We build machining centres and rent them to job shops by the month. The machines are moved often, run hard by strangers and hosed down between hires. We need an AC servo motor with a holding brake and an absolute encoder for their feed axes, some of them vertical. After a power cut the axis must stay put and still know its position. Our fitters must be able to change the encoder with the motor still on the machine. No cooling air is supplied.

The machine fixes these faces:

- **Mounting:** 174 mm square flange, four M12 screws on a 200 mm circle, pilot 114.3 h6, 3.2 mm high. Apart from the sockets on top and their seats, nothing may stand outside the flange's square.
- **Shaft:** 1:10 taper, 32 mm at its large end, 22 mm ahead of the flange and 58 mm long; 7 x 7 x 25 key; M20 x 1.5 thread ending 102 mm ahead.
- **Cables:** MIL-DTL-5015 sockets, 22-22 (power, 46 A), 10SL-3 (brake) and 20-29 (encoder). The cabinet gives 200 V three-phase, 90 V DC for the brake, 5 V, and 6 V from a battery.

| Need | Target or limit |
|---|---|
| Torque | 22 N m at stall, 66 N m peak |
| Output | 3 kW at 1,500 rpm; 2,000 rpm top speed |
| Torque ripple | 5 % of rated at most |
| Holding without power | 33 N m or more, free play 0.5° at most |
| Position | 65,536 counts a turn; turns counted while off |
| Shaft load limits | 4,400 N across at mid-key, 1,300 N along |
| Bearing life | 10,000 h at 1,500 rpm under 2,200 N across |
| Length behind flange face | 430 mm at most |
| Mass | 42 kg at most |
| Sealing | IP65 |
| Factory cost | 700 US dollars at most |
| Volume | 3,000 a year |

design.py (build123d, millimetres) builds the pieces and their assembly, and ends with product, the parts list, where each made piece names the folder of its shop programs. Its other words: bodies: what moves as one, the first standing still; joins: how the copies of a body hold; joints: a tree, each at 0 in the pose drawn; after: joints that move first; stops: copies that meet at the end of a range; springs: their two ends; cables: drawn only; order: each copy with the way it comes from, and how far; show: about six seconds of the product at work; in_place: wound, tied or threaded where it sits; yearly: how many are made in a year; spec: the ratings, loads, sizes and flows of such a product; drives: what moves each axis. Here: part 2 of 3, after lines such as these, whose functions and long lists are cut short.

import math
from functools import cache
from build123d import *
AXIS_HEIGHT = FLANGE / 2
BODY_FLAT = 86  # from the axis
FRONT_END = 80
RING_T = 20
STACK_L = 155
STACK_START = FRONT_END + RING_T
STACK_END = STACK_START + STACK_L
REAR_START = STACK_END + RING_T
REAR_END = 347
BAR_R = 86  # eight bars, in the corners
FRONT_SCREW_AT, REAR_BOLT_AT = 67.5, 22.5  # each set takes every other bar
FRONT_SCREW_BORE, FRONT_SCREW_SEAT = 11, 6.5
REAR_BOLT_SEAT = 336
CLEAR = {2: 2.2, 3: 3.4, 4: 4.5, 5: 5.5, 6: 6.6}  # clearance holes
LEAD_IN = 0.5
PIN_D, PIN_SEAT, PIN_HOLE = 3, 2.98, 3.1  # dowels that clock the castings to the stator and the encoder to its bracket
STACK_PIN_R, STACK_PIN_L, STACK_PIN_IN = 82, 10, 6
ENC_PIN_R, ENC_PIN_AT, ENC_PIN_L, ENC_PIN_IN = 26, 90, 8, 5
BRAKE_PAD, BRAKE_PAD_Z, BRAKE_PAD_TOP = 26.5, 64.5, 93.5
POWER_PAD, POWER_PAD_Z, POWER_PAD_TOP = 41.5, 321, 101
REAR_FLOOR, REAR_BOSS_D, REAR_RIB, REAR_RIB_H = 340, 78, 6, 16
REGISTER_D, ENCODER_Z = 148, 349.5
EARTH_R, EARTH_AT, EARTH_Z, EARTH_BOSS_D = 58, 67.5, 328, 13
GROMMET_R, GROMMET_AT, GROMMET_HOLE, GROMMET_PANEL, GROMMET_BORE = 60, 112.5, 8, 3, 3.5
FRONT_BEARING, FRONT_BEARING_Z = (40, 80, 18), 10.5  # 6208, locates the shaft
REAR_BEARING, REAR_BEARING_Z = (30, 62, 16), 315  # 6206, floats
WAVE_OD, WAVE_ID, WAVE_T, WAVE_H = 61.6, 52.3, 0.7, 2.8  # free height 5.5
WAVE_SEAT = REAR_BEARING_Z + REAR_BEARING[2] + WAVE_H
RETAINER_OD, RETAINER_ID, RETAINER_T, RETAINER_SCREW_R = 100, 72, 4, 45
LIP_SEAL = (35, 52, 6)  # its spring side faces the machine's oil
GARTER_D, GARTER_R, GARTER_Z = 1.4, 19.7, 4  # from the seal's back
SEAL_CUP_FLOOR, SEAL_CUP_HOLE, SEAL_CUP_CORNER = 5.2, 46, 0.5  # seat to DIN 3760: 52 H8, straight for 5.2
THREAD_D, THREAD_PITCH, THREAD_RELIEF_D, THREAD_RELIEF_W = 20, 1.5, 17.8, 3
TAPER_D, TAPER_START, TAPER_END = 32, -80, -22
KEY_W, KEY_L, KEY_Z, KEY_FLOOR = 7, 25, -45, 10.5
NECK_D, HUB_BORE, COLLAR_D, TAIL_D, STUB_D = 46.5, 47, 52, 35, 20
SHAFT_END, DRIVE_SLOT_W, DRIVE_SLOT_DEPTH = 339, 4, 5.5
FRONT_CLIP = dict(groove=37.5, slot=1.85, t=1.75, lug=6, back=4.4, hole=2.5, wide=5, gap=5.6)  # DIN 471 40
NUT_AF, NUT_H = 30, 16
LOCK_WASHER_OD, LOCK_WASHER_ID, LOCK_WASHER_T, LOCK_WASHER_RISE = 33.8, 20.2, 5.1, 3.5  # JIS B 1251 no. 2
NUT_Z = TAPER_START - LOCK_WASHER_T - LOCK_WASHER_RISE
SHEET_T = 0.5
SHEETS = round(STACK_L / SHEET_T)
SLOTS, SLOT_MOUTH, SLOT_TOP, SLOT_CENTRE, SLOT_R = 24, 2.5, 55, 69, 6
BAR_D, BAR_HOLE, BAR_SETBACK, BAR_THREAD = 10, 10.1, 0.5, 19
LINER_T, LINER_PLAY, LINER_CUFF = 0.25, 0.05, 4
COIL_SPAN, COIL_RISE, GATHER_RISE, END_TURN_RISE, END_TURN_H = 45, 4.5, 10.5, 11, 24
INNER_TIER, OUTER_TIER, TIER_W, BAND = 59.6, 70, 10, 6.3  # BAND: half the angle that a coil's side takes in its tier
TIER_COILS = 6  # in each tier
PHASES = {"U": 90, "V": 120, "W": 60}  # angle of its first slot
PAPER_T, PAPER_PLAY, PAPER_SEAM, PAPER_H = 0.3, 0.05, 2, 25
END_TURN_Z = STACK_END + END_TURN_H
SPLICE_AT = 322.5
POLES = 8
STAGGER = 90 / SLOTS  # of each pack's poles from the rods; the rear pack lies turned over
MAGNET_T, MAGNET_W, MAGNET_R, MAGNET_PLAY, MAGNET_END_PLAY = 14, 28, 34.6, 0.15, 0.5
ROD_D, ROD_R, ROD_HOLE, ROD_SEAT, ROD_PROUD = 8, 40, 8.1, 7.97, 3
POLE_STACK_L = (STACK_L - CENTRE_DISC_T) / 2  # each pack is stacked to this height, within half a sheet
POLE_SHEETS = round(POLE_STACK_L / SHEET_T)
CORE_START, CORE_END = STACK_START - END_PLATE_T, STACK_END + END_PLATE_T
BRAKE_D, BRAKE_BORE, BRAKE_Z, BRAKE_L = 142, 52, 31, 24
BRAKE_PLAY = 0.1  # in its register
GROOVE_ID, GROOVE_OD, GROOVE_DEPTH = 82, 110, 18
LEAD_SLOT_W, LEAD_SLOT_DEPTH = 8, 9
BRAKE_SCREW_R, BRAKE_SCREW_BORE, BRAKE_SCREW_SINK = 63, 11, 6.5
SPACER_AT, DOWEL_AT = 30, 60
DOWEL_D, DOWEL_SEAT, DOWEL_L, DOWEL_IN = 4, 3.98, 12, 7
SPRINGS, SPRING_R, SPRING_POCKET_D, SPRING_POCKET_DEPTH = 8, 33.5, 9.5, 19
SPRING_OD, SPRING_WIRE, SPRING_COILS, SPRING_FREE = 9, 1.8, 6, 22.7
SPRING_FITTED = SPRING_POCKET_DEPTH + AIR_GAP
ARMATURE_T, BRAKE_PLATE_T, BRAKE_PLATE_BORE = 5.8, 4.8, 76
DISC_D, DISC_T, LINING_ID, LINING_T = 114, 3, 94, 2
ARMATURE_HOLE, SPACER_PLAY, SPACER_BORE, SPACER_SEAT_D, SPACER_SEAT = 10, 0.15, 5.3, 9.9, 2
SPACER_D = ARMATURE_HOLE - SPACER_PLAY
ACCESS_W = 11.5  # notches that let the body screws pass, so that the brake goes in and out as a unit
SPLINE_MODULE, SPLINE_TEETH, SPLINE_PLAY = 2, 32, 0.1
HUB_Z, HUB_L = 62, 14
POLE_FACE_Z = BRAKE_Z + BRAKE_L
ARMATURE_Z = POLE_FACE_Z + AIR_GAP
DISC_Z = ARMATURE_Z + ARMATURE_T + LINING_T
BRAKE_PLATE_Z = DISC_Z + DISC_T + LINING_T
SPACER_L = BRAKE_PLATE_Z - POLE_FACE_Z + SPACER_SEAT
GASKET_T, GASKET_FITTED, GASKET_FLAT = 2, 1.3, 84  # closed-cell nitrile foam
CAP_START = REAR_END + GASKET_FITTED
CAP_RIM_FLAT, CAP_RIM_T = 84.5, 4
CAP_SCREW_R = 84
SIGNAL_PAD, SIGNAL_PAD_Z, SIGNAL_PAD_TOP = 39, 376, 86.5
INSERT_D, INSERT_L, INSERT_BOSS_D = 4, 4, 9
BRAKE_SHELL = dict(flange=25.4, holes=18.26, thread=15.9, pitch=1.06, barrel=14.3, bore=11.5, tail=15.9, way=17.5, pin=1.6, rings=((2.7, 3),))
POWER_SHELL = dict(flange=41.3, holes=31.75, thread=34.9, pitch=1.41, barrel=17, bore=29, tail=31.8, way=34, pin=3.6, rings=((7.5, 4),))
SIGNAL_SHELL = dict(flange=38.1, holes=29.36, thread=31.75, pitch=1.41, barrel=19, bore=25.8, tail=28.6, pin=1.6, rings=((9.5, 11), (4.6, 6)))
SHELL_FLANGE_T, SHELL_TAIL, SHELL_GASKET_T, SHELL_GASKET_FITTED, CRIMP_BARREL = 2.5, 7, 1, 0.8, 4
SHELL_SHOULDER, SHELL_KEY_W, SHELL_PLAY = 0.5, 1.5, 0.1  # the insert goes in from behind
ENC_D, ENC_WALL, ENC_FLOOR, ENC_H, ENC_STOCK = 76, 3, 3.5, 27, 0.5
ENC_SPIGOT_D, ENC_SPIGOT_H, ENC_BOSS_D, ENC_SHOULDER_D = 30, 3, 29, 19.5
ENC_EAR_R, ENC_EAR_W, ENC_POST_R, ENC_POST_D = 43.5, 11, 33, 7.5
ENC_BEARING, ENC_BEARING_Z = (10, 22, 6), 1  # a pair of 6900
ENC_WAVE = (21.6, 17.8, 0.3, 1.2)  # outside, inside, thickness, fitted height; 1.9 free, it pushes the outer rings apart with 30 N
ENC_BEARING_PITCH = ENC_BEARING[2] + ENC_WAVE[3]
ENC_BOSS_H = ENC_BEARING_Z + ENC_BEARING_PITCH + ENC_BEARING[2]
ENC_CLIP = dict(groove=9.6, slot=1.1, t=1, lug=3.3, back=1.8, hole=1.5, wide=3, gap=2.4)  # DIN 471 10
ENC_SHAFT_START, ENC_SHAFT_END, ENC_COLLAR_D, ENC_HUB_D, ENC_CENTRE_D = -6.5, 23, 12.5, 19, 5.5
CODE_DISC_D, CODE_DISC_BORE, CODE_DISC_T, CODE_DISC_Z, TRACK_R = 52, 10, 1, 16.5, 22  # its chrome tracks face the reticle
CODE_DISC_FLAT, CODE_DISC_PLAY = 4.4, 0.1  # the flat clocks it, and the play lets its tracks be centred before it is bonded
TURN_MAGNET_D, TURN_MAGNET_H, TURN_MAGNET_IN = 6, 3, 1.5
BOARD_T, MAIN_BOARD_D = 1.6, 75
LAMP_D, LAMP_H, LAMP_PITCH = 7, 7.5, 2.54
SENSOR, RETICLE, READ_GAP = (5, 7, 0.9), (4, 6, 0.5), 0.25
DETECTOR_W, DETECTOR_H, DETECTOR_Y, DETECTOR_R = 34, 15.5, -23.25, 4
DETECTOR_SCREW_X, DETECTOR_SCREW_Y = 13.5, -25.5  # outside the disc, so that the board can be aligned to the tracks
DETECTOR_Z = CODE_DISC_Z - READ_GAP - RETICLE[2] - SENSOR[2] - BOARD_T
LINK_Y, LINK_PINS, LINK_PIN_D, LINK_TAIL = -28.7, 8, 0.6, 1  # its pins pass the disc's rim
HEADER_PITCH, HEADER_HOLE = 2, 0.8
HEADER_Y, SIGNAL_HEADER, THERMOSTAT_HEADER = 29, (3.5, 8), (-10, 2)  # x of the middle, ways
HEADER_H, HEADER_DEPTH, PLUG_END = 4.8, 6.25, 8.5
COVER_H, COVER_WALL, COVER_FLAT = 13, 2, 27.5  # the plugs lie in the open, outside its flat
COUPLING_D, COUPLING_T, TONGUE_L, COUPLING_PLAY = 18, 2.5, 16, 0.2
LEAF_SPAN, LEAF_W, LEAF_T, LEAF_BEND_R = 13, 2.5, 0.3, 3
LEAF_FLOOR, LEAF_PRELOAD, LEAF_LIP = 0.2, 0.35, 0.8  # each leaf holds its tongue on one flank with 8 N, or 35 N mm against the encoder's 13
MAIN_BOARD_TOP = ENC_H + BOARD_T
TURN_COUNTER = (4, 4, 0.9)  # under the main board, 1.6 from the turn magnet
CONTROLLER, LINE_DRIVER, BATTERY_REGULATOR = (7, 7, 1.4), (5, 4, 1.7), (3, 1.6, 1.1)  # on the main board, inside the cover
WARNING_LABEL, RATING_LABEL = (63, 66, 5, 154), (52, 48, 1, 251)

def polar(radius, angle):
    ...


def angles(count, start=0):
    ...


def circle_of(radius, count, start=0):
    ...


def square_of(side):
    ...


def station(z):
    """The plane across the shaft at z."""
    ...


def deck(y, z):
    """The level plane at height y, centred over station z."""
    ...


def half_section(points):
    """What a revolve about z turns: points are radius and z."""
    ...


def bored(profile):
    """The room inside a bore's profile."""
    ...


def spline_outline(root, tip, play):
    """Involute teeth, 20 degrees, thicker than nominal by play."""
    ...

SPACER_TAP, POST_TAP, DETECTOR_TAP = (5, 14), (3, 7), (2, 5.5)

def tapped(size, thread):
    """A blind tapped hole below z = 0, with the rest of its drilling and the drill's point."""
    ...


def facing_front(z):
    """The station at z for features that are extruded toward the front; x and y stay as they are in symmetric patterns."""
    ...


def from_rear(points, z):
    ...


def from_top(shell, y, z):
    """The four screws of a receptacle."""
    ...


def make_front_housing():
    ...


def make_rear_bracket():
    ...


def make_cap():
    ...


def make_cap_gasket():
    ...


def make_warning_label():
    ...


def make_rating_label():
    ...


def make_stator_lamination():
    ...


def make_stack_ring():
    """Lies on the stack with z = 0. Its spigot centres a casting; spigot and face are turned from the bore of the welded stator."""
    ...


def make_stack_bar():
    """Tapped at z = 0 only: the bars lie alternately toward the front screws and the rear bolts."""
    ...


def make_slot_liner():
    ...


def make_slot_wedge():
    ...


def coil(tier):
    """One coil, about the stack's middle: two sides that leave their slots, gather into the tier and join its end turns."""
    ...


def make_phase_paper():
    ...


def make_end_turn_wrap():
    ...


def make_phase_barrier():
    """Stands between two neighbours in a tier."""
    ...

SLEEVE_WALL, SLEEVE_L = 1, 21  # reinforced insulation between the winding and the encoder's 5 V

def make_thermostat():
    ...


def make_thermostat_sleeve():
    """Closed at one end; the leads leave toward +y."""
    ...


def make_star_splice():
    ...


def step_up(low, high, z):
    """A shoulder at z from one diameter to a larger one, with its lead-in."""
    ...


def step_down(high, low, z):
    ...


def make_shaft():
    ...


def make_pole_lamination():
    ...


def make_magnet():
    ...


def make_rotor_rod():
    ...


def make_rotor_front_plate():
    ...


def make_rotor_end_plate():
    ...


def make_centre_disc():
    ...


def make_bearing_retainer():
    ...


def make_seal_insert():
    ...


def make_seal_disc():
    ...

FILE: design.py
# ================================================================ brake


def make_brake_body():
    with BuildPart() as body:
        with BuildSketch():
            Circle((BRAKE_D - BRAKE_PLAY) / 2)
            Circle(BRAKE_BORE / 2, mode=Mode.SUBTRACT)
        extrude(amount=BRAKE_L)
        chamfer(body.edges().filter_by(GeomType.CIRCLE).group_by(Axis.Z)[0], LEAD_IN)
        with BuildSketch(station(BRAKE_L)):
            Circle(GROOVE_OD / 2)
            Circle(GROOVE_ID / 2, mode=Mode.SUBTRACT)
        extrude(amount=-GROOVE_DEPTH, mode=Mode.SUBTRACT)
        with Locations((0, BRAKE_SCREW_R, BRAKE_L)):  # the leads leave at the top
            Box(LEAD_SLOT_W, 24, 2 * LEAD_SLOT_DEPTH, mode=Mode.SUBTRACT)
        with Locations(*from_rear(circle_of(SPRING_R, SPRINGS, 180 / SPRINGS), BRAKE_L)):
            Hole(SPRING_POCKET_D / 2, SPRING_POCKET_DEPTH)
        with Locations(*from_rear(circle_of(BRAKE_SCREW_R, 3), BRAKE_L)):
            CounterBoreHole(CLEAR[6] / 2, BRAKE_SCREW_BORE / 2, BRAKE_SCREW_SINK)
        with Locations(*from_rear(circle_of(BRAKE_SCREW_R, 3, SPACER_AT), BRAKE_L)):
            Hole(SPACER_SEAT_D / 2, SPACER_SEAT)
            add(tapped(*SPACER_TAP), mode=Mode.SUBTRACT)
        with Locations(polar(BRAKE_SCREW_R, DOWEL_AT)):
            Hole((DOWEL_D + 0.2) / 2)
    return body.part


def make_brake_coil():
    with BuildPart() as winding:
        with BuildSketch():
            Circle(GROOVE_OD / 2 - 0.2)
            Circle(GROOVE_ID / 2 + 0.2, mode=Mode.SUBTRACT)
        extrude(amount=GROOVE_DEPTH - 1)
        fillet(winding.edges().filter_by(GeomType.CIRCLE), 1)
    return winding.part


def make_brake_spring():
    with BuildPart() as spring:
        with BuildSketch():
            Circle(SPRING_OD / 2)
            Circle(SPRING_OD / 2 - SPRING_WIRE, mode=Mode.SUBTRACT)
        extrude(amount=SPRING_FITTED)
    return spring.part


def notched_ring(bore):
    """The outline of armature and plate, open over the body screws."""
    with BuildSketch() as outline:
        Circle(BRAKE_D / 2)
        Circle(bore / 2, mode=Mode.SUBTRACT)
        with PolarLocations(BRAKE_SCREW_R + ACCESS_W, 3):
            SlotCenterToCenter(2 * ACCESS_W, ACCESS_W, mode=Mode.SUBTRACT)
    return outline.sketch


def make_armature():
    with BuildPart() as armature:
        extrude(notched_ring(BRAKE_BORE), amount=ARMATURE_T)
        with PolarLocations(BRAKE_SCREW_R, 3, SPACER_AT):  # it slides on the spacers, which keep it from turning
            Hole(ARMATURE_HOLE / 2)
    return armature.part


def make_brake_spacer():
    with BuildPart() as spacer:
        Cylinder(SPACER_D / 2, SPACER_L, align=(Align.CENTER, Align.CENTER, Align.MIN))
        chamfer(spacer.edges().filter_by(GeomType.CIRCLE), LEAD_IN)
        Hole(SPACER_BORE / 2)
    return spacer.part


def make_brake_plate():
    with BuildPart() as plate:
        extrude(notched_ring(BRAKE_PLATE_BORE), amount=BRAKE_PLATE_T)
        with Locations(*from_rear(circle_of(BRAKE_SCREW_R, 3, SPACER_AT), BRAKE_PLATE_T)):
            CounterSinkHole(CLEAR[5] / 2, SUNK_HEAD[5] / 2, counter_sink_angle=90)
    return plate.part


SPLINE_R = SPLINE_MODULE * SPLINE_TEETH / 2
DISC_TIP_R, DISC_ROOT_R = SPLINE_R - 0.8 * SPLINE_MODULE, SPLINE_R + 1.2 * SPLINE_MODULE
HUB_OUTSIDE = [(SPLINE_R + SPLINE_MODULE - 1, 0), (SPLINE_R + SPLINE_MODULE, 1), (SPLINE_R + SPLINE_MODULE, HUB_L)]
HUB_INSIDE = [(HUB_BORE / 2 + LEAD_IN, HUB_L), (HUB_BORE / 2, HUB_L - LEAD_IN), (HUB_BORE / 2, 0)]


def make_brake_disc():
    with BuildPart() as disc:
        with BuildSketch():
            Circle(DISC_D / 2)
            add(spline_outline(DISC_TIP_R, DISC_ROOT_R, SPLINE_PLAY), mode=Mode.SUBTRACT)
        extrude(amount=DISC_T)
        revolve(bored([(DISC_TIP_R - LEAD_IN, DISC_T - 3 * LEAD_IN), (DISC_TIP_R + 2 * LEAD_IN, DISC_T)]), Axis.Z, mode=Mode.SUBTRACT)  # lead-in for the hub
    return disc.part


def make_brake_lining():
    with BuildPart() as lining:
        with BuildSketch():
            Circle(DISC_D / 2)
            Circle(LINING_ID / 2, mode=Mode.SUBTRACT)
        extrude(amount=LINING_T)
    return lining.part


def make_brake_hub():
    with BuildPart() as hub:
        revolve(half_section(HUB_OUTSIDE + HUB_INSIDE), Axis.Z)
        extrude(spline_outline(SPLINE_R - 1.25 * SPLINE_MODULE, SPLINE_R + SPLINE_MODULE + 0.1, 0), amount=HUB_L, dir=(0, 0, 1), mode=Mode.INTERSECT)
    return hub.part


# ================================================================ encoder

DETECTOR_SCREWS = [(-DETECTOR_SCREW_X, DETECTOR_SCREW_Y), (DETECTOR_SCREW_X, DETECTOR_SCREW_Y)]
ENC_SPIGOT_R = (ENC_SPIGOT_D - 0.05) / 2
ENC_SEAT_R, ENC_JOURNAL_D = (ENC_BEARING[1] + 0.02) / 2, ENC_BEARING[0] - 0.02  # the rings slide in, and are bonded under the washer's preload
ENC_BORES = [(ENC_SEAT_R + LEAD_IN, ENC_BOSS_H), (ENC_SEAT_R, ENC_BOSS_H - LEAD_IN), (ENC_SEAT_R, ENC_BEARING_Z),
             (ENC_SHOULDER_D / 2, ENC_BEARING_Z), (ENC_SHOULDER_D / 2, -ENC_SPIGOT_H - 1)]
ENC_BASE = [(ENC_SPIGOT_R - LEAD_IN, -ENC_SPIGOT_H), (ENC_SPIGOT_R, LEAD_IN - ENC_SPIGOT_H), (ENC_SPIGOT_R, 0), (ENC_EAR_R + ENC_EAR_W / 2 + 1, 0)]
ENC_SHAFT = [  # from the coupling's end to the disc's spigot
    *step_up(0, ENC_JOURNAL_D, ENC_SHAFT_START)[1:], (ENC_JOURNAL_D / 2, ENC_BOSS_H), (ENC_COLLAR_D / 2, ENC_BOSS_H), (ENC_COLLAR_D / 2, ENC_BOSS_H + 0.5),
    (ENC_HUB_D / 2, ENC_BOSS_H + 0.5), (ENC_HUB_D / 2, CODE_DISC_Z), (CODE_DISC_BORE / 2 - CODE_DISC_PLAY, CODE_DISC_Z),
    *step_down(CODE_DISC_BORE - 2 * CODE_DISC_PLAY, 0, ENC_SHAFT_END)[:2],
]
TURN_MAGNET_SEAT = TURN_MAGNET_D + 0.1


def header_pins(middle, ways, y):
    return [(middle + HEADER_PITCH * (k - (ways - 1) / 2), y) for k in range(ways)]


LINK_HOLES = header_pins(0, LINK_PINS, LINK_Y)
LINK_SIGNALS = ["+5V", "GND", "MISO", "MOSI", "SCK", "NCS", "ERROR", "LAMP"]
LAMP_HOLES = [(side * LAMP_PITCH / 2, -TRACK_R) for side in (1, -1)]


def encoder_casting():
    rise = ENC_H + ENC_STOCK
    with BuildPart() as room:
        with BuildSketch(facing_front(rise)):
            Circle(ENC_D / 2 - ENC_WALL)
        extrude(amount=rise - ENC_FLOOR, taper=1.5)
        with BuildSketch(station(ENC_FLOOR)):
            Circle(ENC_BOSS_D / 2)
        extrude(amount=ENC_BOSS_H - ENC_FLOOR, taper=3, mode=Mode.SUBTRACT)
        fillet(room.faces().sort_by(Axis.Z)[0].edges(), 1.5)
        with BuildSketch(station(ENC_FLOOR - 1)):  # posts for the main board
            with PolarLocations(ENC_POST_R, 4, 45):
                Circle(ENC_POST_D / 2 + 0.3)
        extrude(amount=rise, taper=1.5, mode=Mode.SUBTRACT)
        with BuildSketch(station(ENC_FLOOR - 1)):  # posts for the detector
            with Locations(*DETECTOR_SCREWS):
                Circle(3)
        extrude(amount=DETECTOR_Z + ENC_STOCK - ENC_FLOOR + 1, taper=3, mode=Mode.SUBTRACT)
    with BuildPart() as casting:
        with BuildSketch(station(-ENC_STOCK)):
            Circle(ENC_D / 2 + 0.5)
        extrude(amount=rise + ENC_STOCK, taper=1.2)
        with BuildSketch(station(-ENC_STOCK)):
            with PolarLocations(ENC_EAR_R - 3, 4, 45):
                SlotCenterToCenter(6, ENC_EAR_W)
        extrude(amount=ENC_FLOOR + ENC_STOCK, taper=3)
        with BuildSketch(facing_front(-ENC_STOCK)):
            Circle(ENC_SPIGOT_D / 2 + ENC_STOCK + 0.2)
        extrude(amount=ENC_SPIGOT_H, taper=3)
        add(room.part, mode=Mode.SUBTRACT)
        seat, neck = ENC_BEARING[1] / 2 - 0.3, ENC_SHOULDER_D / 2 - 0.3  # the cored bore
        revolve(bored([(seat, ENC_BOSS_H), (seat - 0.6, ENC_BEARING_Z + ENC_STOCK), (neck, ENC_BEARING_Z + ENC_STOCK), (neck - 0.4, -ENC_SPIGOT_H - ENC_STOCK)]), Axis.Z, mode=Mode.SUBTRACT)
    return casting.part


def make_encoder_housing():
    with BuildPart() as housing:
        add(encoder_casting())
        revolve(half_section([(0, -5), (0, -ENC_SPIGOT_H), *ENC_BASE, (ENC_BASE[-1][0], -5)]), Axis.Z, mode=Mode.SUBTRACT)
        revolve(bored(ENC_BORES), Axis.Z, mode=Mode.SUBTRACT)
        split(bisect_by=station(ENC_H), keep=Keep.BOTTOM)
        with PolarLocations(ENC_EAR_R, 4, 45):
            Hole(CLEAR[4] / 2, ENC_FLOOR + 1)
        with Locations(polar(ENC_PIN_R, ENC_PIN_AT)):
            Hole(PIN_HOLE / 2, ENC_FLOOR + 1)
        with Locations(*from_rear(circle_of(ENC_POST_R, 4, 45), ENC_H)):
            add(tapped(*POST_TAP), mode=Mode.SUBTRACT)
        with Locations(*from_rear(DETECTOR_SCREWS, DETECTOR_Z)):
            Cylinder(3, 1, align=(Align.CENTER, Align.CENTER, Align.MIN), mode=Mode.SUBTRACT)
            add(tapped(*DETECTOR_TAP), mode=Mode.SUBTRACT)
    return housing.part


def make_encoder_shaft():
    with BuildPart() as shaft:
        revolve(bored(ENC_SHAFT), Axis.Z)
        with BuildSketch(station(ENC_BEARING_Z)):
            Circle(ENC_BEARING[0])
            Circle(ENC_CLIP["groove"] / 2, mode=Mode.SUBTRACT)
        extrude(amount=-ENC_CLIP["slot"], mode=Mode.SUBTRACT)
        with Locations((0, 0, ENC_SHAFT_START)):
            Box(ENC_BEARING[0] + 2, DRIVE_SLOT_W, 2 * DRIVE_SLOT_DEPTH, mode=Mode.SUBTRACT)
            Cone(ENC_CENTRE_D / 2, 0, ENC_CENTRE_D / 2 / math.tan(math.radians(30)), align=(Align.CENTER, Align.CENTER, Align.MIN), mode=Mode.SUBTRACT)  # leads the leaf in
        with Locations((CODE_DISC_FLAT - CODE_DISC_PLAY, 0, CODE_DISC_Z)):
            Box(CODE_DISC_BORE, CODE_DISC_BORE, ENC_SHAFT_END, align=(Align.MIN, Align.CENTER, Align.MIN), mode=Mode.SUBTRACT)
        with Locations((0, 0, ENC_SHAFT_END)):
            Hole(TURN_MAGNET_SEAT / 2, TURN_MAGNET_IN)
    return shaft.part


TONGUES = [Pos(0, 0, COUPLING_T / 2), Rot(0, 0, 90) * Rot(180, 0, 0) * Pos(0, 0, COUPLING_T / 2)]  # toward the encoder and toward the motor
LEAF_Z = DRIVE_SLOT_DEPTH - LEAF_W


def make_encoder_coupling():
    """A cross slider. Each tongue lies on one flank of its slot; a pocket with lips carries the leaf that bears on the other."""
    back, open_side = -DRIVE_SLOT_W / 2, DRIVE_SLOT_W / 2 - COUPLING_PLAY
    with BuildPart() as tongue:
        with BuildSketch():
            with Locations((0, (back + open_side) / 2)):
                RectangleRounded(TONGUE_L, open_side - back, 0.5)
        extrude(amount=DRIVE_SLOT_DEPTH)
        chamfer(tongue.faces().sort_by(Axis.Z)[-1].edges(), 0.3)
        with BuildSketch(station(LEAF_Z)):
            with Locations((0, LEAF_FLOOR)):
                Rectangle(LEAF_SPAN + 0.5, open_side - LEAF_LIP - LEAF_FLOOR, align=(Align.CENTER, Align.MIN))
                Rectangle(LEAF_SPAN - 2 * LEAF_LIP, DRIVE_SLOT_W, align=(Align.CENTER, Align.MIN))
        extrude(amount=LEAF_W, mode=Mode.SUBTRACT)
    with BuildPart() as slider:
        Cylinder(COUPLING_D / 2, COUPLING_T)
        with Locations(*TONGUES):
            add(tongue.part)
    return slider.part


def leaf_slope(rise):
    """The angle of the leaf's legs when its crown stands that high over its feet."""
    slope = 0
    for _ in range(9):
        slope = math.atan((rise - LEAF_T + LEAF_BEND_R * (1 / math.cos(slope) - 1)) / (LEAF_SPAN / 2))
    return slope


LEAF_RISE = DRIVE_SLOT_W / 2 - LEAF_FLOOR


def make_coupling_spring():
    """A shallow V, as fitted, with its feet on y = 0."""
    foot = LEAF_SPAN / 2
    with BuildPart() as leaf:
        with BuildSketch():
            with BuildLine():
                FilletPolyline((-foot, 0), (0, foot * math.tan(leaf_slope(LEAF_RISE))), (foot, 0), radius=LEAF_BEND_R)
                offset(amount=LEAF_T, side=Side.LEFT, kind=Kind.INTERSECTION)
            make_face()
        extrude(amount=LEAF_W, dir=(0, 0, 1))
    return leaf.part


def make_code_disc():
    with BuildPart() as disc:
        with BuildSketch():
            Circle(CODE_DISC_D / 2)
            Circle(CODE_DISC_BORE / 2, mode=Mode.SUBTRACT)
            with Locations((CODE_DISC_FLAT, 0)):
                Rectangle(CODE_DISC_BORE, CODE_DISC_BORE, align=(Align.MIN, Align.CENTER))
        extrude(amount=CODE_DISC_T)
        chamfer(disc.faces().sort_by(Axis.Z)[0].edges(), 0.2)
    return disc.part


def make_lamp():
    """Hangs under z = 0, lens down."""
    with BuildPart() as lamp:
        Cylinder(LAMP_D / 2, LAMP_H, align=(Align.CENTER, Align.CENTER, Align.MAX))
        fillet(lamp.edges().sort_by(Axis.Z)[0], 0.4 * LAMP_D)
        with GridLocations(LAMP_PITCH, 0, 2, 1):
            Cylinder(0.3, BOARD_T + 1, align=(Align.CENTER, Align.CENTER, Align.MIN))
    return lamp.part


def chip(width, length, height):
    with BuildPart() as part:
        Box(width, length, height, align=(Align.CENTER, Align.CENTER, Align.MIN))
    return part.part


def make_detector_board():
    with BuildPart() as board:
        with BuildSketch():
            with Locations((0, DETECTOR_Y)):
                RectangleRounded(DETECTOR_W, DETECTOR_H, DETECTOR_R)
            with Locations(*DETECTOR_SCREWS):
                Circle(CLEAR[2] / 2, mode=Mode.SUBTRACT)
            with Locations(*LINK_HOLES):
                Circle(HEADER_HOLE / 2, mode=Mode.SUBTRACT)
        extrude(amount=BOARD_T)
    return board.part


def make_main_board():
    with BuildPart() as board:
        with BuildSketch():
            Circle(MAIN_BOARD_D / 2)
            with PolarLocations(ENC_POST_R, 4, 45):
                Circle(3.2 / 2, mode=Mode.SUBTRACT)
            with Locations(*LINK_HOLES, *LAMP_HOLES, *header_pins(*SIGNAL_HEADER, HEADER_Y), *header_pins(*THERMOSTAT_HEADER, HEADER_Y)):
                Circle(HEADER_HOLE / 2, mode=Mode.SUBTRACT)
        extrude(amount=BOARD_T)
    return board.part


def cover_outline(inset):
    with BuildSketch() as outline:
        Circle(ENC_D / 2 - inset)
        with Locations((0, COVER_FLAT - inset)):
            Rectangle(ENC_D, ENC_D, align=(Align.CENTER, Align.MIN), mode=Mode.SUBTRACT)
        fillet(outline.vertices(), 4 - inset)
    return outline.sketch


def make_encoder_cover():
    with BuildPart() as room:
        extrude(cover_outline(COVER_WALL), amount=COVER_H - COVER_WALL, taper=1.5)
        fillet(room.faces().sort_by(Axis.Z)[-1].edges(), 1)
        with BuildSketch(facing_front(COVER_H - COVER_WALL)):  # bosses that press the board onto its posts
            with PolarLocations(ENC_POST_R, 4, 45):
                Circle(ENC_POST_D / 2)
        extrude(amount=COVER_H, taper=1, mode=Mode.SUBTRACT)
    with BuildPart() as cover:
        extrude(cover_outline(0), amount=COVER_H, taper=1.5)
        fillet(cover.faces().sort_by(Axis.Z)[-1].edges(), 1.5)
        add(room.part, mode=Mode.SUBTRACT)
        with BuildSketch():
            with PolarLocations(ENC_POST_R, 4, 45):
                Circle(CLEAR[3] / 2 + 0.1)
        extrude(amount=COVER_H, taper=0.6, mode=Mode.SUBTRACT)
    return cover.part


# ================================================================ standard parts

SOCKET_HEAD = {4: (7, 3), 5: (8.5, 4), 6: (10, 5)}  # ISO 4762: head, key
SUNK_HEAD = {4: 9, 5: 11.2}  # ISO 10642
PAN_HEAD = {2: (4, 1.6), 3: (5.6, 2.4), 4: (8, 3.1)}  # ISO 7045


def shank(size, length):
    point = 0.12 * size
    return [(size / 2, point - length), (size / 2 - point, -length), (0, -length)]


@cache
def socket_screw(size, length):
    head, key = SOCKET_HEAD[size]
    with BuildPart() as screw:
        revolve(half_section([(0, size), (head / 2 - size / 12, size), (head / 2, size - size / 12), (head / 2, 0), (size / 2, 0), *shank(size, length)]), Axis.Z)
        with BuildSketch(station(size)):
            RegularPolygon(key / 2, 6, major_radius=False)
        extrude(amount=-0.55 * size, mode=Mode.SUBTRACT)
    return screw.part


@cache
def sunk_screw(size, length):
    head = SUNK_HEAD[size] / 2
    with BuildPart() as screw:
        revolve(half_section([(0, 0), (head, 0), (size / 2, size / 2 - head), *shank(size, length)]), Axis.Z)
        with BuildSketch():
            RegularPolygon((size + 1) / 4, 6, major_radius=False)
        extrude(amount=-0.44 * size, mode=Mode.SUBTRACT)
    return screw.part


@cache
def pan_screw(size, length):
    head, high = PAN_HEAD[size]
    with BuildPart() as screw:
        revolve(half_section([(0, high), (0.3 * head, high), (head / 2, high / 2), (head / 2, 0), (size / 2, 0), *shank(size, length)]), Axis.Z)
        with BuildSketch(station(high)):
            Rectangle(0.5 * head, 0.12 * head)
            Rectangle(0.12 * head, 0.5 * head)
        extrude(amount=-0.6 * high, mode=Mode.SUBTRACT)
    return screw.part


@cache
def ring(inside, outside, height, edge=0):
    with BuildPart() as part:
        with BuildSketch():
            Circle(outside / 2)
            if inside:
                Circle(inside / 2, mode=Mode.SUBTRACT)
        extrude(amount=height)
        if edge:
            chamfer(part.edges().filter_by(GeomType.CIRCLE), edge)
    return part.part


def ball_row(bore, outside, width, play=0):
    with BuildSketch(Plane.XZ) as balls:
        with Locations(((bore + outside) / 4, width / 2)):
            Circle(0.15 * (outside - bore) + play)
    return balls.sketch


def inner_ring(bore, outside, width):
    with BuildPart() as part:
        add(ring(bore, bore + 0.32 * (outside - bore), width, width / 20))
        revolve(ball_row(bore, outside, width, 0.03), Axis.Z, mode=Mode.SUBTRACT)
    return part.part


def outer_ring(bore, outside, width):
    """With the row of balls and the two seals, which stand a little behind its faces."""
    land, lip, edge = (outside - 0.3 * (outside - bore)) / 2, (bore + 0.32 * (outside - bore)) / 2 + 0.1, width / 20
    with BuildPart() as part:
        add(ring(2 * land, outside, width, edge))
        revolve(ball_row(bore, outside, width), Axis.Z)
        for z in (edge, width - 2 * edge):
            with Locations((0, 0, z)):
                add(ring(2 * lip, 2 * land + 1, edge))
    return part.part


def circlip(groove, slot, t, lug, back, hole, wide, gap):
    inner, across = groove / 2, gap / 2 + wide / 2
    with BuildPart() as clip:
        with BuildSketch():
            with Locations((0, 0.2 * back)):
                Circle(inner + 0.8 * back)
            with Locations((-across, -0.6 * inner), (across, -0.6 * inner)):
                Rectangle(wide, inner + lug, align=(Align.CENTER, Align.MAX))
            Circle(inner + lug, mode=Mode.INTERSECT)
            Circle(inner, mode=Mode.SUBTRACT)
            Rectangle(gap, inner + 2 * lug, align=(Align.CENTER, Align.MAX), mode=Mode.SUBTRACT)
            down = math.sqrt((inner + lug - hole) ** 2 - across**2)
            with Locations((-across, -down), (across, -down)):
                Circle(hole / 2, mode=Mode.SUBTRACT)
        extrude(amount=t)
    return clip.part


@cache
def make_cap_insert():
    with BuildPart() as insert:
        Cylinder(INSERT_D / 2, INSERT_L, align=(Align.CENTER, Align.CENTER, Align.MAX))
        Hole(3 / 2)
    return insert.part


def wave_washer(outside, inside, thickness, height):
    wave = (height - thickness) / 2
    rims = [Edge.make_spline([(*polar(d / 2, a), wave + wave * math.cos(math.radians(3 * a))) for a in range(0, 360, 10)], periodic=True) for d in (inside, outside)]
    with BuildPart() as spring:
        extrude(Face.make_surface_from_curves(*rims), amount=thickness, dir=(0, 0, 1))
    return spring.part


def make_garter_spring():
    with BuildPart() as spring:
        with Locations((0, 0, GARTER_Z)):
            Torus(GARTER_R, GARTER_D / 2)
    return spring.part


def make_lip_seal():
    """Its closed back and dust lip lie at z = 0."""
    r, h, w = LIP_SEAL[0] / 2, (LIP_SEAL[1] - LIP_SEAL[0]) / 2, LIP_SEAL[2]
    case = [(0.93, 0), (1, 0.1), (1, 0.85), (0.87, 1), (0.76, 1), (0.72, 0.95), (0.72, 0.28)]
    lips = [(0.3, 0.28), (0.25, 0.42), (0.3, 0.52), (0.35, 0.54), (0.33, 0.82), (0.3, 0.95), (0.23, 0.95), (0, 0.72), (0.18, 0.22), (0, 0.1), (0, 0.04), (0.22, 0)]
    with BuildPart() as seal:
        revolve(half_section([(r + a * h, b * w) for a, b in case] + [(r + a * w, b * w) for a, b in lips]), Axis.Z)
        add(make_garter_spring(), mode=Mode.SUBTRACT)
    return seal.part


def make_key():
    with BuildPart() as key:
        Box(KEY_W, KEY_W, KEY_L, align=(Align.MIN, Align.CENTER, Align.CENTER))
        chamfer(key.edges().filter_by(Axis.Z), 0.3)
    return key.part


def make_lock_washer():
    """Still sprung open: the nut is only run on by hand until a pulley or coupling is fitted."""
    radius, turn = (LOCK_WASHER_ID + LOCK_WASHER_OD) / 4, 0.98
    with BuildPart() as washer:
        with BuildLine():
            Helix(LOCK_WASHER_RISE / turn, LOCK_WASHER_RISE, radius, center=(0, 0, LOCK_WASHER_T / 2), lefthand=True)
        with BuildSketch(Plane.XZ):
            with Locations((radius, LOCK_WASHER_T / 2)):
                RectangleRounded((LOCK_WASHER_OD - LOCK_WASHER_ID) / 2, LOCK_WASHER_T, 1.2)
        sweep(is_frenet=True)
    return washer.part


def make_shaft_nut():
    flat, bore = NUT_AF / 2, THREAD_D / 2
    with BuildPart() as nut:
        revolve(half_section([(bore + 1.2, 0), (flat - 0.3, 0), (flat + 3, 1.9), (flat + 3, NUT_H - 1.9), (flat - 0.3, NUT_H), (bore + 1.2, NUT_H), (bore, NUT_H - 1.2), (bore, 1.2)]), Axis.Z)
        with BuildSketch():
            RegularPolygon(flat, 6, major_radius=False)
        extrude(amount=NUT_H, mode=Mode.INTERSECT)
    return nut.part


def make_grommet():
    waist = GROMMET_HOLE / 2
    barb, lip = waist + 0.7, waist + 2
    with BuildPart() as grommet:
        revolve(half_section([(GROMMET_BORE / 2, -1.5), (waist - 0.5, -1.5), (barb, 0), (waist, 0), (waist, GROMMET_PANEL), (lip, GROMMET_PANEL),
                              (lip - 1, GROMMET_PANEL + 1.5), (GROMMET_BORE / 2, GROMMET_PANEL + 1.5)]), Axis.Z)
    return grommet.part


LUG_T, LUG_REACH, LUG_TUBE = 1.6, 14, 4.2
EARTH_WASHER = (4.1, 7.6, 0.9)  # DIN 127 B M4, pressed flat


def make_earth_washer():
    _, outside, t = EARTH_WASHER
    with BuildPart() as washer:
        add(ring(*EARTH_WASHER))
        with Locations(Location((outside / 2, 0, t / 2), (30, 0, 0))):
            Box(outside / 2, 0.3, 4 * t, mode=Mode.SUBTRACT)
    return washer.part

def make_earth_lug():
    with BuildPart() as lug:
        with BuildSketch():
            Circle(4)
            Rectangle(LUG_REACH - 5, LUG_TUBE, align=(Align.MIN, Align.CENTER))
            Circle(4.3 / 2, mode=Mode.SUBTRACT)
        extrude(amount=LUG_T)
        with Locations(Location((LUG_REACH - 3.5, 0, LUG_TUBE / 2 + 0.1), (0, 90, 0))):
            Cylinder(LUG_TUBE / 2 - 0.05, 7)
            Cylinder(1.3, 7, mode=Mode.SUBTRACT)
    return lug.part


def contacts(shell):
    return [point for radius, count in shell["rings"] for point in circle_of(radius, count, 90 + 180 / count)]


def receptacle(shell):
    """The shell; the flange's underside is z = 0."""
    crest, top, pitch, seat = shell["thread"] / 2, SHELL_FLANGE_T + shell["barrel"], shell["pitch"], shell["bore"] / 2 + SHELL_SHOULDER
    turns = [SHELL_FLANGE_T + 2.5 + k * pitch for k in range(int((shell["barrel"] - 5) / pitch))]
    thread = [point for z in turns for point in ((crest - 0.55 * pitch, z), (crest, z + pitch / 2))]
    with BuildPart() as body:
        revolve(half_section([(seat, -SHELL_TAIL), (shell["tail"] / 2, -SHELL_TAIL), (shell["tail"] / 2, 1), (crest - 0.55 * pitch, 1), *thread, (crest - 0.55 * pitch, turns[-1] + pitch),
                              (crest - 0.55 * pitch, top - 0.4), (crest - pitch, top), (shell["bore"] / 2, top), (shell["bore"] / 2, SHELL_FLANGE_T + 1), (seat, SHELL_FLANGE_T + 1)]), Axis.Z)
        with BuildSketch():
            RectangleRounded(shell["flange"], shell["flange"], 3.5)
            Circle(seat, mode=Mode.SUBTRACT)
            with Locations(*square_of(shell["holes"])):
                Circle(3.2 / 2, mode=Mode.SUBTRACT)
        extrude(amount=SHELL_FLANGE_T)
        with Locations((0, shell["bore"] / 2, -SHELL_TAIL)):  # the polarising key, for the insert and the cable's plug
            Box(SHELL_KEY_W, 2, SHELL_TAIL + top - 1, align=(Align.CENTER, Align.CENTER, Align.MIN))
    return body.part


def shell_insert(shell):
    """The keyed plug that the leads end in. It passes the way in the casting; a ring holds it in its shell."""
    with BuildPart() as insert:
        with BuildSketch(station(-SHELL_TAIL)):
            Circle(shell["bore"] / 2 + SHELL_SHOULDER - SHELL_PLAY / 2)
            with Locations((0, shell["bore"] / 2)):
                Rectangle(SHELL_KEY_W + SHELL_PLAY, 2 + SHELL_PLAY, mode=Mode.SUBTRACT)
            with Locations(*contacts(shell)):
                Circle(shell["pin"] / 2, mode=Mode.SUBTRACT)
        extrude(amount=SHELL_TAIL + SHELL_FLANGE_T + 1)
    return insert.part


def contact(shell):
    """A pin with its crimp barrel, and a collar that keeps it in the insert."""
    pin, face, top = shell["pin"] / 2, SHELL_FLANGE_T + 1, SHELL_FLANGE_T + shell["barrel"] - 2
    with BuildPart() as part:
        revolve(bored([(1.3 * pin, -SHELL_TAIL - CRIMP_BARREL), (1.3 * pin, -SHELL_TAIL), (pin, -SHELL_TAIL), (pin, face),
                       (1.3 * pin, face), (1.3 * pin, face + 0.8), (pin, face + 0.8), (pin, top - pin), (pin / 2, top)]), Axis.Z)
    return part.part


def shell_gasket(shell):
    with BuildPart() as gasket:
        with BuildSketch():
            RectangleRounded(shell["flange"], shell["flange"], 3.5)
            Circle(shell["tail"] / 2 + 0.2, mode=Mode.SUBTRACT)
            with Locations(*square_of(shell["holes"])):
                Circle(CLEAR[3] / 2, mode=Mode.SUBTRACT)
        extrude(amount=SHELL_GASKET_T)
    return gasket.part


def header(ways):
    """A shrouded side-entry header, 2 mm pitch; it stands on z = 0 and opens toward +y."""
    width = HEADER_PITCH * ways + 1.9
    with BuildPart() as part:
        with Locations((0, -1, 0)):
            Box(width, HEADER_DEPTH + 1, HEADER_H, align=(Align.CENTER, Align.MIN, Align.MIN))
        with Locations((0, 1.5, 0.6)):
            Box(width - 1.2, HEADER_DEPTH, HEADER_H - 1.2, align=(Align.CENTER, Align.MIN, Align.MIN), mode=Mode.SUBTRACT)
            Box(1.2, HEADER_DEPTH, HEADER_H, align=(Align.CENTER, Align.MIN, Align.MIN), mode=Mode.SUBTRACT)  # the keyway
        with Locations(*header_pins(0, ways, 0)):
            Cylinder(0.3, BOARD_T + 1.2, align=(Align.CENTER, Align.CENTER, Align.MAX))
    return part.part


def plug(ways):
    with BuildPart() as part:
        with Locations((0, 1.5, 0.6)):
            Box(HEADER_PITCH * ways + 0.7, PLUG_END - 1.5, HEADER_H - 1.2, align=(Align.CENTER, Align.MIN, Align.MIN))
            Box(1.1, PLUG_END - 1.5, HEADER_H - 0.6, align=(Align.CENTER, Align.MIN, Align.MIN))  # the key
    return part.part


def make_board_link():
    """The strip of a stacking header, which stands on the detector board."""
    with BuildPart() as link:
        with BuildSketch():
            Rectangle(HEADER_PITCH * LINK_PINS, HEADER_PITCH)
            with Locations(*header_pins(0, LINK_PINS, 0)):
                Circle(LINK_PIN_D / 2, mode=Mode.SUBTRACT)
        extrude(amount=HEADER_PITCH)
    return link.part


# ================================================================ assembly

MOTOR = Plane(origin=(0, 0, AXIS_HEIGHT), x_dir=(-1, 0, 0), z_dir=(0, 1, 0)).location


def at(z, angle=0, radius=0):
    """A place at station z, turned by angle about the shaft, with the piece's z to the rear."""
    return MOTOR * Rot(0, 0, angle) * Pos(radius, 0, z)


def reversed_at(z, angle=0, radius=0):
    """The same with the piece's z to the front."""
    return at(z, angle, radius) * Rot(180, 0, 0)


def on_top(y, z):
    return MOTOR * deck(y, z).location


def in_encoder(z, x=0, y=0):
    return MOTOR * Pos(x, y, ENCODER_Z + z)


PADS = {"Brake": (BRAKE_SHELL, BRAKE_PAD_TOP, BRAKE_PAD_Z), "Power": (POWER_SHELL, POWER_PAD_TOP, POWER_PAD_Z), "Signal": (SIGNAL_SHELL, SIGNAL_PAD_TOP, SIGNAL_PAD_Z)}
SEATS = {name: on_top(top + SHELL_GASKET_FITTED, z) for name, (_, top, z) in PADS.items()}
PACK_STARTS = [STACK_START, STACK_END - POLE_STACK_L]
STACK_MIDDLE = STACK_START + STACK_L / 2
COIL_MIDDLES = {phase: angles(POLES // 2, first + COIL_SPAN / 2) for phase, first in PHASES.items()}
THERMOSTAT_PLACE = at(END_TURN_Z, GROMMET_AT, OUTER_TIER)
COUPLING = at((SHAFT_END + ENCODER_Z + ENC_SHAFT_START) / 2)
SENSOR_Z = DETECTOR_Z + BOARD_T
EARTH_LUG = reversed_at(EARTH_Z, EARTH_AT, EARTH_R) * Rot(0, 0, -90)
STACK_FACES = [reversed_at(STACK_START), at(STACK_END)]


def tier_of(middle):
    """Round the stator, the coils lie in the outer and the inner tier by turns."""
    return INNER_TIER if round((middle - COIL_MIDDLES["U"][0]) * TIER_COILS / 180) % 2 else OUTER_TIER


def coils_in(tier, phase):
    return [middle for middle in COIL_MIDDLES[phase] if tier_of(middle) == tier]


BARRIERS = [(tier_of(middle), middle + 180 / TIER_COILS) for middles in COIL_MIDDLES.values() for middle in middles]
BARRIER_Z = (LINER_CUFF + PAPER_H) / 2

if __name__ == "__main__":
    lamination, pole, liner, wedge = make_stator_lamination(), make_pole_lamination(), make_slot_liner(), make_slot_wedge()
    stack_ring, bar, magnet, rod = make_stack_ring(), make_stack_bar(), make_magnet(), make_rotor_rod()
    outer_coil, inner_coil, paper, wrap, barrier = coil(OUTER_TIER), coil(INNER_TIER), make_phase_paper(), make_end_turn_wrap(), make_phase_barrier()
    spring, spacer, lining, leaf = make_brake_spring(), make_brake_spacer(), make_brake_lining(), make_coupling_spring()
    pins = {name: contact(shell) for name, (shell, _, _) in PADS.items()}
    assembly = Compound(children=[
        MOTOR * make_front_housing(),  # Front housing-1
        MOTOR * make_rear_bracket(),  # Rear bracket-1
        MOTOR * make_cap(),  # Cap-1
        at((REAR_END + CAP_START - GASKET_T) / 2) * make_cap_gasket(),  # Cap gasket-1
        *[face * stack_ring for face in STACK_FACES],  # Stack ring
        *[face * Pos(STACK_PIN_R, 0, RING_T - STACK_PIN_IN) * ring(0, PIN_D, STACK_PIN_L, 0.3) for face in STACK_FACES],  # Stack dowel
        *[place * bar for place in [at(FRONT_END + BAR_SETBACK, a, BAR_R) for a in angles(4, FRONT_SCREW_AT)] + [reversed_at(REAR_START - BAR_SETBACK, a, BAR_R) for a in angles(4, REAR_BOLT_AT)]],  # Stack bar
        *[lamination.moved(at(STACK_START + k * SHEET_T)) for k in range(SHEETS)],  # Stator lamination
        *[at(STACK_START - LINER_CUFF, a) * liner for a in angles(SLOTS)],  # Slot liner
        *[at(STACK_MIDDLE, a, SLOT_TOP) * Plane.YZ.location * wedge for a in angles(SLOTS)],  # Slot wedge
        *[at(STACK_MIDDLE, a) * outer_coil for a in coils_in(OUTER_TIER, "U")],  # Coil U
        *[at(STACK_MIDDLE, a) * outer_coil for a in coils_in(OUTER_TIER, "V")],  # Coil V
        *[at(STACK_MIDDLE, a) * outer_coil for a in coils_in(OUTER_TIER, "W")],  # Coil W
        *[at(STACK_MIDDLE, a) * inner_coil for a in coils_in(INNER_TIER, "U")],  # Inner coil U
        *[at(STACK_MIDDLE, a) * inner_coil for a in coils_in(INNER_TIER, "V")],  # Inner coil V
        *[at(STACK_MIDDLE, a) * inner_coil for a in coils_in(INNER_TIER, "W")],  # Inner coil W
        *[face * paper for face in STACK_FACES],  # Phase paper
        *[face * wrap for face in STACK_FACES],  # End turn wrap
        *[at(z, a, tier) * Plane.XZ.offset(-PAPER_T / 2).location * barrier for z in (STACK_START - BARRIER_Z, STACK_END + BARRIER_Z) for tier, a in BARRIERS],  # Phase barrier
        THERMOSTAT_PLACE * Pos(0, 0, SLEEVE_WALL) * make_thermostat(),  # Thermostat-1
        THERMOSTAT_PLACE * make_thermostat_sleeve(),  # Thermostat sleeve-1
        at(END_TURN_Z, SPLICE_AT, INNER_TIER) * make_star_splice(),  # Star splice-1
        MOTOR * make_shaft(),  # Shaft-1
        reversed_at(STACK_START) * make_rotor_front_plate(),  # Rotor front plate-1
        reversed_at(CORE_END) * make_rotor_end_plate(),  # Rotor end plate-1
        at(STACK_START + POLE_STACK_L) * make_centre_disc(),  # Centre disc-1
        *[at(CORE_START - ROD_PROUD, a, ROD_R) * rod for a in angles(POLES)],  # Rotor rod
        *[pole.moved(place(start + k * SHEET_T)) for place, start in ((at, PACK_STARTS[0]), (reversed_at, PACK_STARTS[1] + SHEET_T)) for k in range(POLE_SHEETS)],  # Pole lamination
        *[at(z, a, MAGNET_R) * magnet for z, way in zip(PACK_STARTS, (1, -1)) for a in angles(POLES, 180 / POLES + way * STAGGER)],  # Magnet
        at(KEY_Z, 0, KEY_FLOOR) * make_key(),  # Key-1
        reversed_at(TAPER_START, 200) * make_lock_washer(),  # Lock washer-1
        reversed_at(NUT_Z) * make_shaft_nut(),  # Shaft nut-1
        at(FRONT_BEARING_Z) * inner_ring(*FRONT_BEARING),  # Front bearing inner ring-1
        at(FRONT_BEARING_Z) * outer_ring(*FRONT_BEARING),  # Front bearing outer ring-1
        reversed_at(FRONT_BEARING_Z) * circlip(**FRONT_CLIP),  # Front circlip-1
        reversed_at(FRONT_BEARING_Z) * make_bearing_retainer(),  # Bearing retainer-1
        *[reversed_at(FRONT_BEARING_Z - RETAINER_T, a, RETAINER_SCREW_R) * sunk_screw(4, 12) for a in angles(6)],  # Retainer screw
        MOTOR * make_seal_insert(),  # Seal insert-1
        MOTOR * make_seal_disc(),  # Seal disc-1
        reversed_at(SEAL_CUP_FLOOR) * make_lip_seal(),  # Lip seal-1
        reversed_at(SEAL_CUP_FLOOR) * make_garter_spring(),  # Lip seal spring-1
        at(REAR_BEARING_Z) * inner_ring(*REAR_BEARING),  # Rear bearing inner ring-1
        at(REAR_BEARING_Z) * outer_ring(*REAR_BEARING),  # Rear bearing outer ring-1
        at(WAVE_SEAT - WAVE_H) * wave_washer(WAVE_OD, WAVE_ID, WAVE_T, WAVE_H),  # Wave spring-1
        *[reversed_at(FRONT_SCREW_SEAT, a, BAR_R) * socket_screw(5, 90) for a in angles(4, FRONT_SCREW_AT)],  # Front screw
        *[at(REAR_BOLT_SEAT, a, BAR_R) * socket_screw(5, 70) for a in angles(4, REAR_BOLT_AT)],  # Rear bolt
        at(BRAKE_Z) * make_brake_body(),  # Brake body-1
        at(BRAKE_Z - DOWEL_IN, DOWEL_AT, BRAKE_SCREW_R) * ring(0, DOWEL_D, DOWEL_L, 0.4),  # Brake dowel-1
        *[at(POLE_FACE_Z - BRAKE_SCREW_SINK, a, BRAKE_SCREW_R) * socket_screw(6, 30) for a in angles(3)],  # Brake body screw
        at(POLE_FACE_Z - GROOVE_DEPTH) * make_brake_coil(),  # Brake coil-1
        *[at(POLE_FACE_Z - SPRING_POCKET_DEPTH, a, SPRING_R) * spring for a in angles(SPRINGS, 180 / SPRINGS)],  # Brake spring
        *[at(POLE_FACE_Z - SPACER_SEAT, a, BRAKE_SCREW_R) * spacer for a in angles(3, SPACER_AT)],  # Brake spacer
        at(ARMATURE_Z) * make_armature(),  # Armature-1
        at(DISC_Z) * make_brake_disc(),  # Brake disc-1
        *[at(z) * lining for z in (DISC_Z - LINING_T, DISC_Z + DISC_T)],  # Brake lining
        at(BRAKE_PLATE_Z) * make_brake_plate(),  # Brake plate-1
        *[at(BRAKE_PLATE_Z + BRAKE_PLATE_T, a, BRAKE_SCREW_R) * sunk_screw(5, 30) for a in angles(3, SPACER_AT)],  # Brake plate screw
        at(HUB_Z) * make_brake_hub(),  # Brake hub-1
        EARTH_LUG * make_earth_lug(),  # Earth lug-1
        reversed_at(EARTH_Z - LUG_T, EARTH_AT, EARTH_R) * make_earth_washer(),  # Earth washer-1
        reversed_at(EARTH_Z - LUG_T - EARTH_WASHER[2], EARTH_AT, EARTH_R) * pan_screw(4, 8),  # Earth screw-1
        at(REAR_FLOOR, GROMMET_AT, GROMMET_R) * make_grommet(),  # Grommet-1
        COUPLING * make_encoder_coupling(),  # Encoder coupling-1
        *[COUPLING * tongue * Pos(0, LEAF_FLOOR, LEAF_Z) * leaf for tongue in TONGUES],  # Coupling spring
        at(ENCODER_Z - ENC_PIN_IN, ENC_PIN_AT, ENC_PIN_R) * ring(0, PIN_D, ENC_PIN_L, 0.3),  # Encoder dowel-1
        in_encoder(0) * make_encoder_housing(),  # Encoder housing-1
        *[at(ENCODER_Z + ENC_FLOOR, a, ENC_EAR_R) * socket_screw(4, 10) for a in angles(4, 45)],  # Encoder screw
        *[in_encoder(ENC_BEARING_Z + k * ENC_BEARING_PITCH) * inner_ring(*ENC_BEARING) for k in range(2)],  # Encoder bearing inner ring
        *[in_encoder(ENC_BEARING_Z + k * ENC_BEARING_PITCH) * outer_ring(*ENC_BEARING) for k in range(2)],  # Encoder bearing outer ring
        in_encoder(ENC_BEARING_Z + ENC_BEARING[2]) * wave_washer(*ENC_WAVE),  # Encoder wave spring-1
        in_encoder(0) * make_encoder_shaft(),  # Encoder shaft-1
        in_encoder(ENC_SHAFT_END - TURN_MAGNET_IN) * ring(0, TURN_MAGNET_D, TURN_MAGNET_H, 0.2),  # Turn magnet-1
        in_encoder(ENC_BEARING_Z - ENC_CLIP["t"]) * circlip(**ENC_CLIP),  # Encoder circlip-1
        in_encoder(CODE_DISC_Z) * make_code_disc(),  # Code disc-1
        in_encoder(DETECTOR_Z) * make_detector_board(),  # Detector board-1
        in_encoder(SENSOR_Z, 0, -TRACK_R) * chip(*SENSOR),  # Opto sensor-1
        in_encoder(SENSOR_Z + SENSOR[2], 0, -TRACK_R) * chip(*RETICLE),  # Reticle-1
        *[in_encoder(SENSOR_Z, x, y) * pan_screw(2, 6) for x, y in DETECTOR_SCREWS],  # Detector screw
        in_encoder(SENSOR_Z, 0, LINK_Y) * make_board_link(),  # Board link-1
        *[in_encoder(DETECTOR_Z - LINK_TAIL, x, y) * ring(0, LINK_PIN_D, MAIN_BOARD_TOP - DETECTOR_Z + 2 * LINK_TAIL) for x, y in LINK_HOLES],  # Link pin
        in_encoder(ENC_H) * make_main_board(),  # Main board-1
        in_encoder(ENC_H, 0, -TRACK_R) * make_lamp(),  # Lamp-1
        in_encoder(ENC_H - TURN_COUNTER[2]) * chip(*TURN_COUNTER),  # Turn counter-1
        in_encoder(MAIN_BOARD_TOP, 0, -10) * chip(*CONTROLLER),  # Encoder controller-1
        in_encoder(MAIN_BOARD_TOP, 5, 18) * chip(*LINE_DRIVER),  # Line driver-1
        in_encoder(MAIN_BOARD_TOP, -6, 18) * chip(*BATTERY_REGULATOR),  # Battery regulator-1
        in_encoder(MAIN_BOARD_TOP, SIGNAL_HEADER[0], HEADER_Y) * header(SIGNAL_HEADER[1]),  # Signal header-1
        in_encoder(MAIN_BOARD_TOP, SIGNAL_HEADER[0], HEADER_Y) * plug(SIGNAL_HEADER[1]),  # Signal plug-1
        in_encoder(MAIN_BOARD_TOP, THERMOSTAT_HEADER[0], HEADER_Y) * header(THERMOSTAT_HEADER[1]),  # Thermostat header-1
        in_encoder(MAIN_BOARD_TOP, THERMOSTAT_HEADER[0], HEADER_Y) * plug(THERMOSTAT_HEADER[1]),  # Thermostat plug-1
        in_encoder(MAIN_BOARD_TOP) * make_encoder_cover(),  # Encoder cover-1
        *[at(ENCODER_Z + MAIN_BOARD_TOP + COVER_H, a, ENC_POST_R) * pan_screw(3, 20) for a in angles(4, 45)],  # Cover screw
        *[at(CAP_START + CAP_RIM_T, a, CAP_SCREW_R) * ring(5.3, 10, 1) for a in angles(4, FRONT_SCREW_AT)],  # Cap washer
        *[at(CAP_START + CAP_RIM_T + 1, a, CAP_SCREW_R) * socket_screw(5, 16) for a in angles(4, FRONT_SCREW_AT)],  # Cap screw
        *[MOTOR * place * make_cap_insert() for place in from_top(*PADS["Signal"])],  # Cap insert
        SEATS["Brake"] * receptacle(BRAKE_SHELL),  # Brake receptacle-1
        SEATS["Power"] * receptacle(POWER_SHELL),  # Power receptacle-1
        SEATS["Signal"] * receptacle(SIGNAL_SHELL),  # Signal receptacle-1
        SEATS["Brake"] * shell_insert(BRAKE_SHELL),  # Brake insert-1
        SEATS["Power"] * shell_insert(POWER_SHELL),  # Power insert-1
        SEATS["Signal"] * shell_insert(SIGNAL_SHELL),  # Signal insert-1
        *[SEATS["Brake"] * Pos(*p) * pins["Brake"] for p in contacts(BRAKE_SHELL)],  # Brake contact
        *[SEATS["Power"] * Pos(*p) * pins["Power"] for p in contacts(POWER_SHELL)],  # Power contact
        *[SEATS["Signal"] * Pos(*p) * pins["Signal"] for p in contacts(SIGNAL_SHELL)],  # Signal contact
        SEATS["Brake"] * Pos(0, 0, -(SHELL_GASKET_T + SHELL_GASKET_FITTED) / 2) * shell_gasket(BRAKE_SHELL),  # Brake receptacle gasket-1
        SEATS["Power"] * Pos(0, 0, -(SHELL_GASKET_T + SHELL_GASKET_FITTED) / 2) * shell_gasket(POWER_SHELL),  # Power receptacle gasket-1
        SEATS["Signal"] * Pos(0, 0, -(SHELL_GASKET_T + SHELL_GASKET_FITTED) / 2) * shell_gasket(SIGNAL_SHELL),  # Signal receptacle gasket-1
        *[SEATS[name] * Pos(*p, SHELL_FLANGE_T) * pan_screw(3, 10) for name in ("Brake", "Power") for p in square_of(PADS[name][0]["holes"])],  # Receptacle screw
        *[SEATS["Signal"] * Pos(*p, SHELL_FLANGE_T) * pan_screw(3, 8) for p in square_of(SIGNAL_SHELL["holes"])],  # Signal receptacle screw
        on_top(BODY_FLAT, WARNING_LABEL[3]) * make_warning_label(),  # Warning label-1
        on_top(BODY_FLAT, RATING_LABEL[3]) * make_rating_label(),  # Rating label-1
    ])


# ================================================================ product

AFT, FORE, UP = [0, 1, 0], [0, -1, 0], [0, 0, 1]
ON_AXIS = [0, 0, AXIS_HEIGHT]


def spot(x, y, z):
    """A point of the motor's frame, in the product's."""
    return [-x, z, AXIS_HEIGHT + y]


def spot_way(x, y, z):
    """A direction of the motor's frame, in the product's."""
    return [round(v, 4) for v in (-x, z, y)]


def copies(name, count, first=1):
    return [f"{name}-{k}" for k in range(first, first + count)]


def made(name, material, finish, **more):
    return {name: {"folder": name.lower().replace(" ", "_"), "material": material, "finish": finish, **more}}


def bought(name, sold_as, material, finish, grams, **more):
    return {name: {"bought": sold_as, "material": material, "finish": finish, "grams": grams, **more}}


def standard(name, sold_as, finish="blackened steel"):
    return {name: {"bought": sold_as, "finish": finish}}


def receptacle_pieces(name, size, rating, shell_grams, insert_grams, pin_grams, gasket="black rubber"):
    sold_as = f"box receptacle 3102A{size} to MIL-DTL-5015, with removable keyed insert and crimp contacts, {rating}"
    return {
        **bought(f"{name} receptacle", sold_as, "aluminium", "#26261f paint", shell_grams),
        **bought(f"{name} insert", sold_as, "bakelite", "black plastic", insert_grams),
        **bought(f"{name} contact", sold_as, "brass", "silver", pin_grams),
        **bought(f"{name} receptacle gasket", f"flange gasket for MIL-DTL-5015 {name.lower()} receptacle, 1 mm", "rubber NBR", gasket, 0.8),
    }


def put(names, way=None, travel=None):
    step = {"put": [names] if isinstance(names, str) else names}
    return {**step, "from": way, "travel": travel} if way else step


def lead(d, colour, *points):
    """A lead through points (x, y, z, direction) of the motor's frame; one without a direction takes it from its neighbours."""
    through = []
    for k, (x, y, z, *given) in enumerate(points):
        way = Vector(given[0]) if given else Vector(points[k + 1][:3]) - Vector(points[k - 1][:3])
        through.append(["stator", spot(x, y, z), spot_way(*way.normalized())])
    return {"d": d, "finish": f"{colour} plastic", "through": through}


def cup(name, k):
    """Where a lead enters the crimp barrel of a receptacle's contact k."""
    shell, top, z = PADS[name]
    x, along = contacts(shell)[k]
    return x, top + SHELL_GASKET_FITTED - SHELL_TAIL - CRIMP_BARREL, z - along, (0, 1, 0)


def plug_way(socket, k, way):
    return header_pins(*socket, 0)[k][0], HEADER_Y + PLUG_END, ENCODER_Z + MAIN_BOARD_TOP + HEADER_H / 2, (0, way, 0)


def coil_end(tier, angle, way):
    """On the rear end turn, over the slot at that angle."""
    return *polar(tier, angle), END_TURN_Z - 3, (0, 0, way)


def over_end_turns(tier, angle, way, lift=7):
    return *polar(tier, angle), END_TURN_Z + lift, (*polar(way, angle + 90), 0)


def coil_start(middle, way):
    return coil_end(tier_of(middle), middle - COIL_SPAN / 2 + 3, way)


def coil_finish(middle):
    return coil_end(tier_of(middle), middle + COIL_SPAN / 2 - 3, 1)


def jumper(middle, following):
    """In glass sleeving, from one coil of a phase to the next, which lies in the other tier."""
    return lead(1.9, "#e9e4d2", coil_finish(middle), over_end_turns(tier_of(middle), (middle + following) / 2, 1, JUMPER_LIFT), coil_start(following, -1))
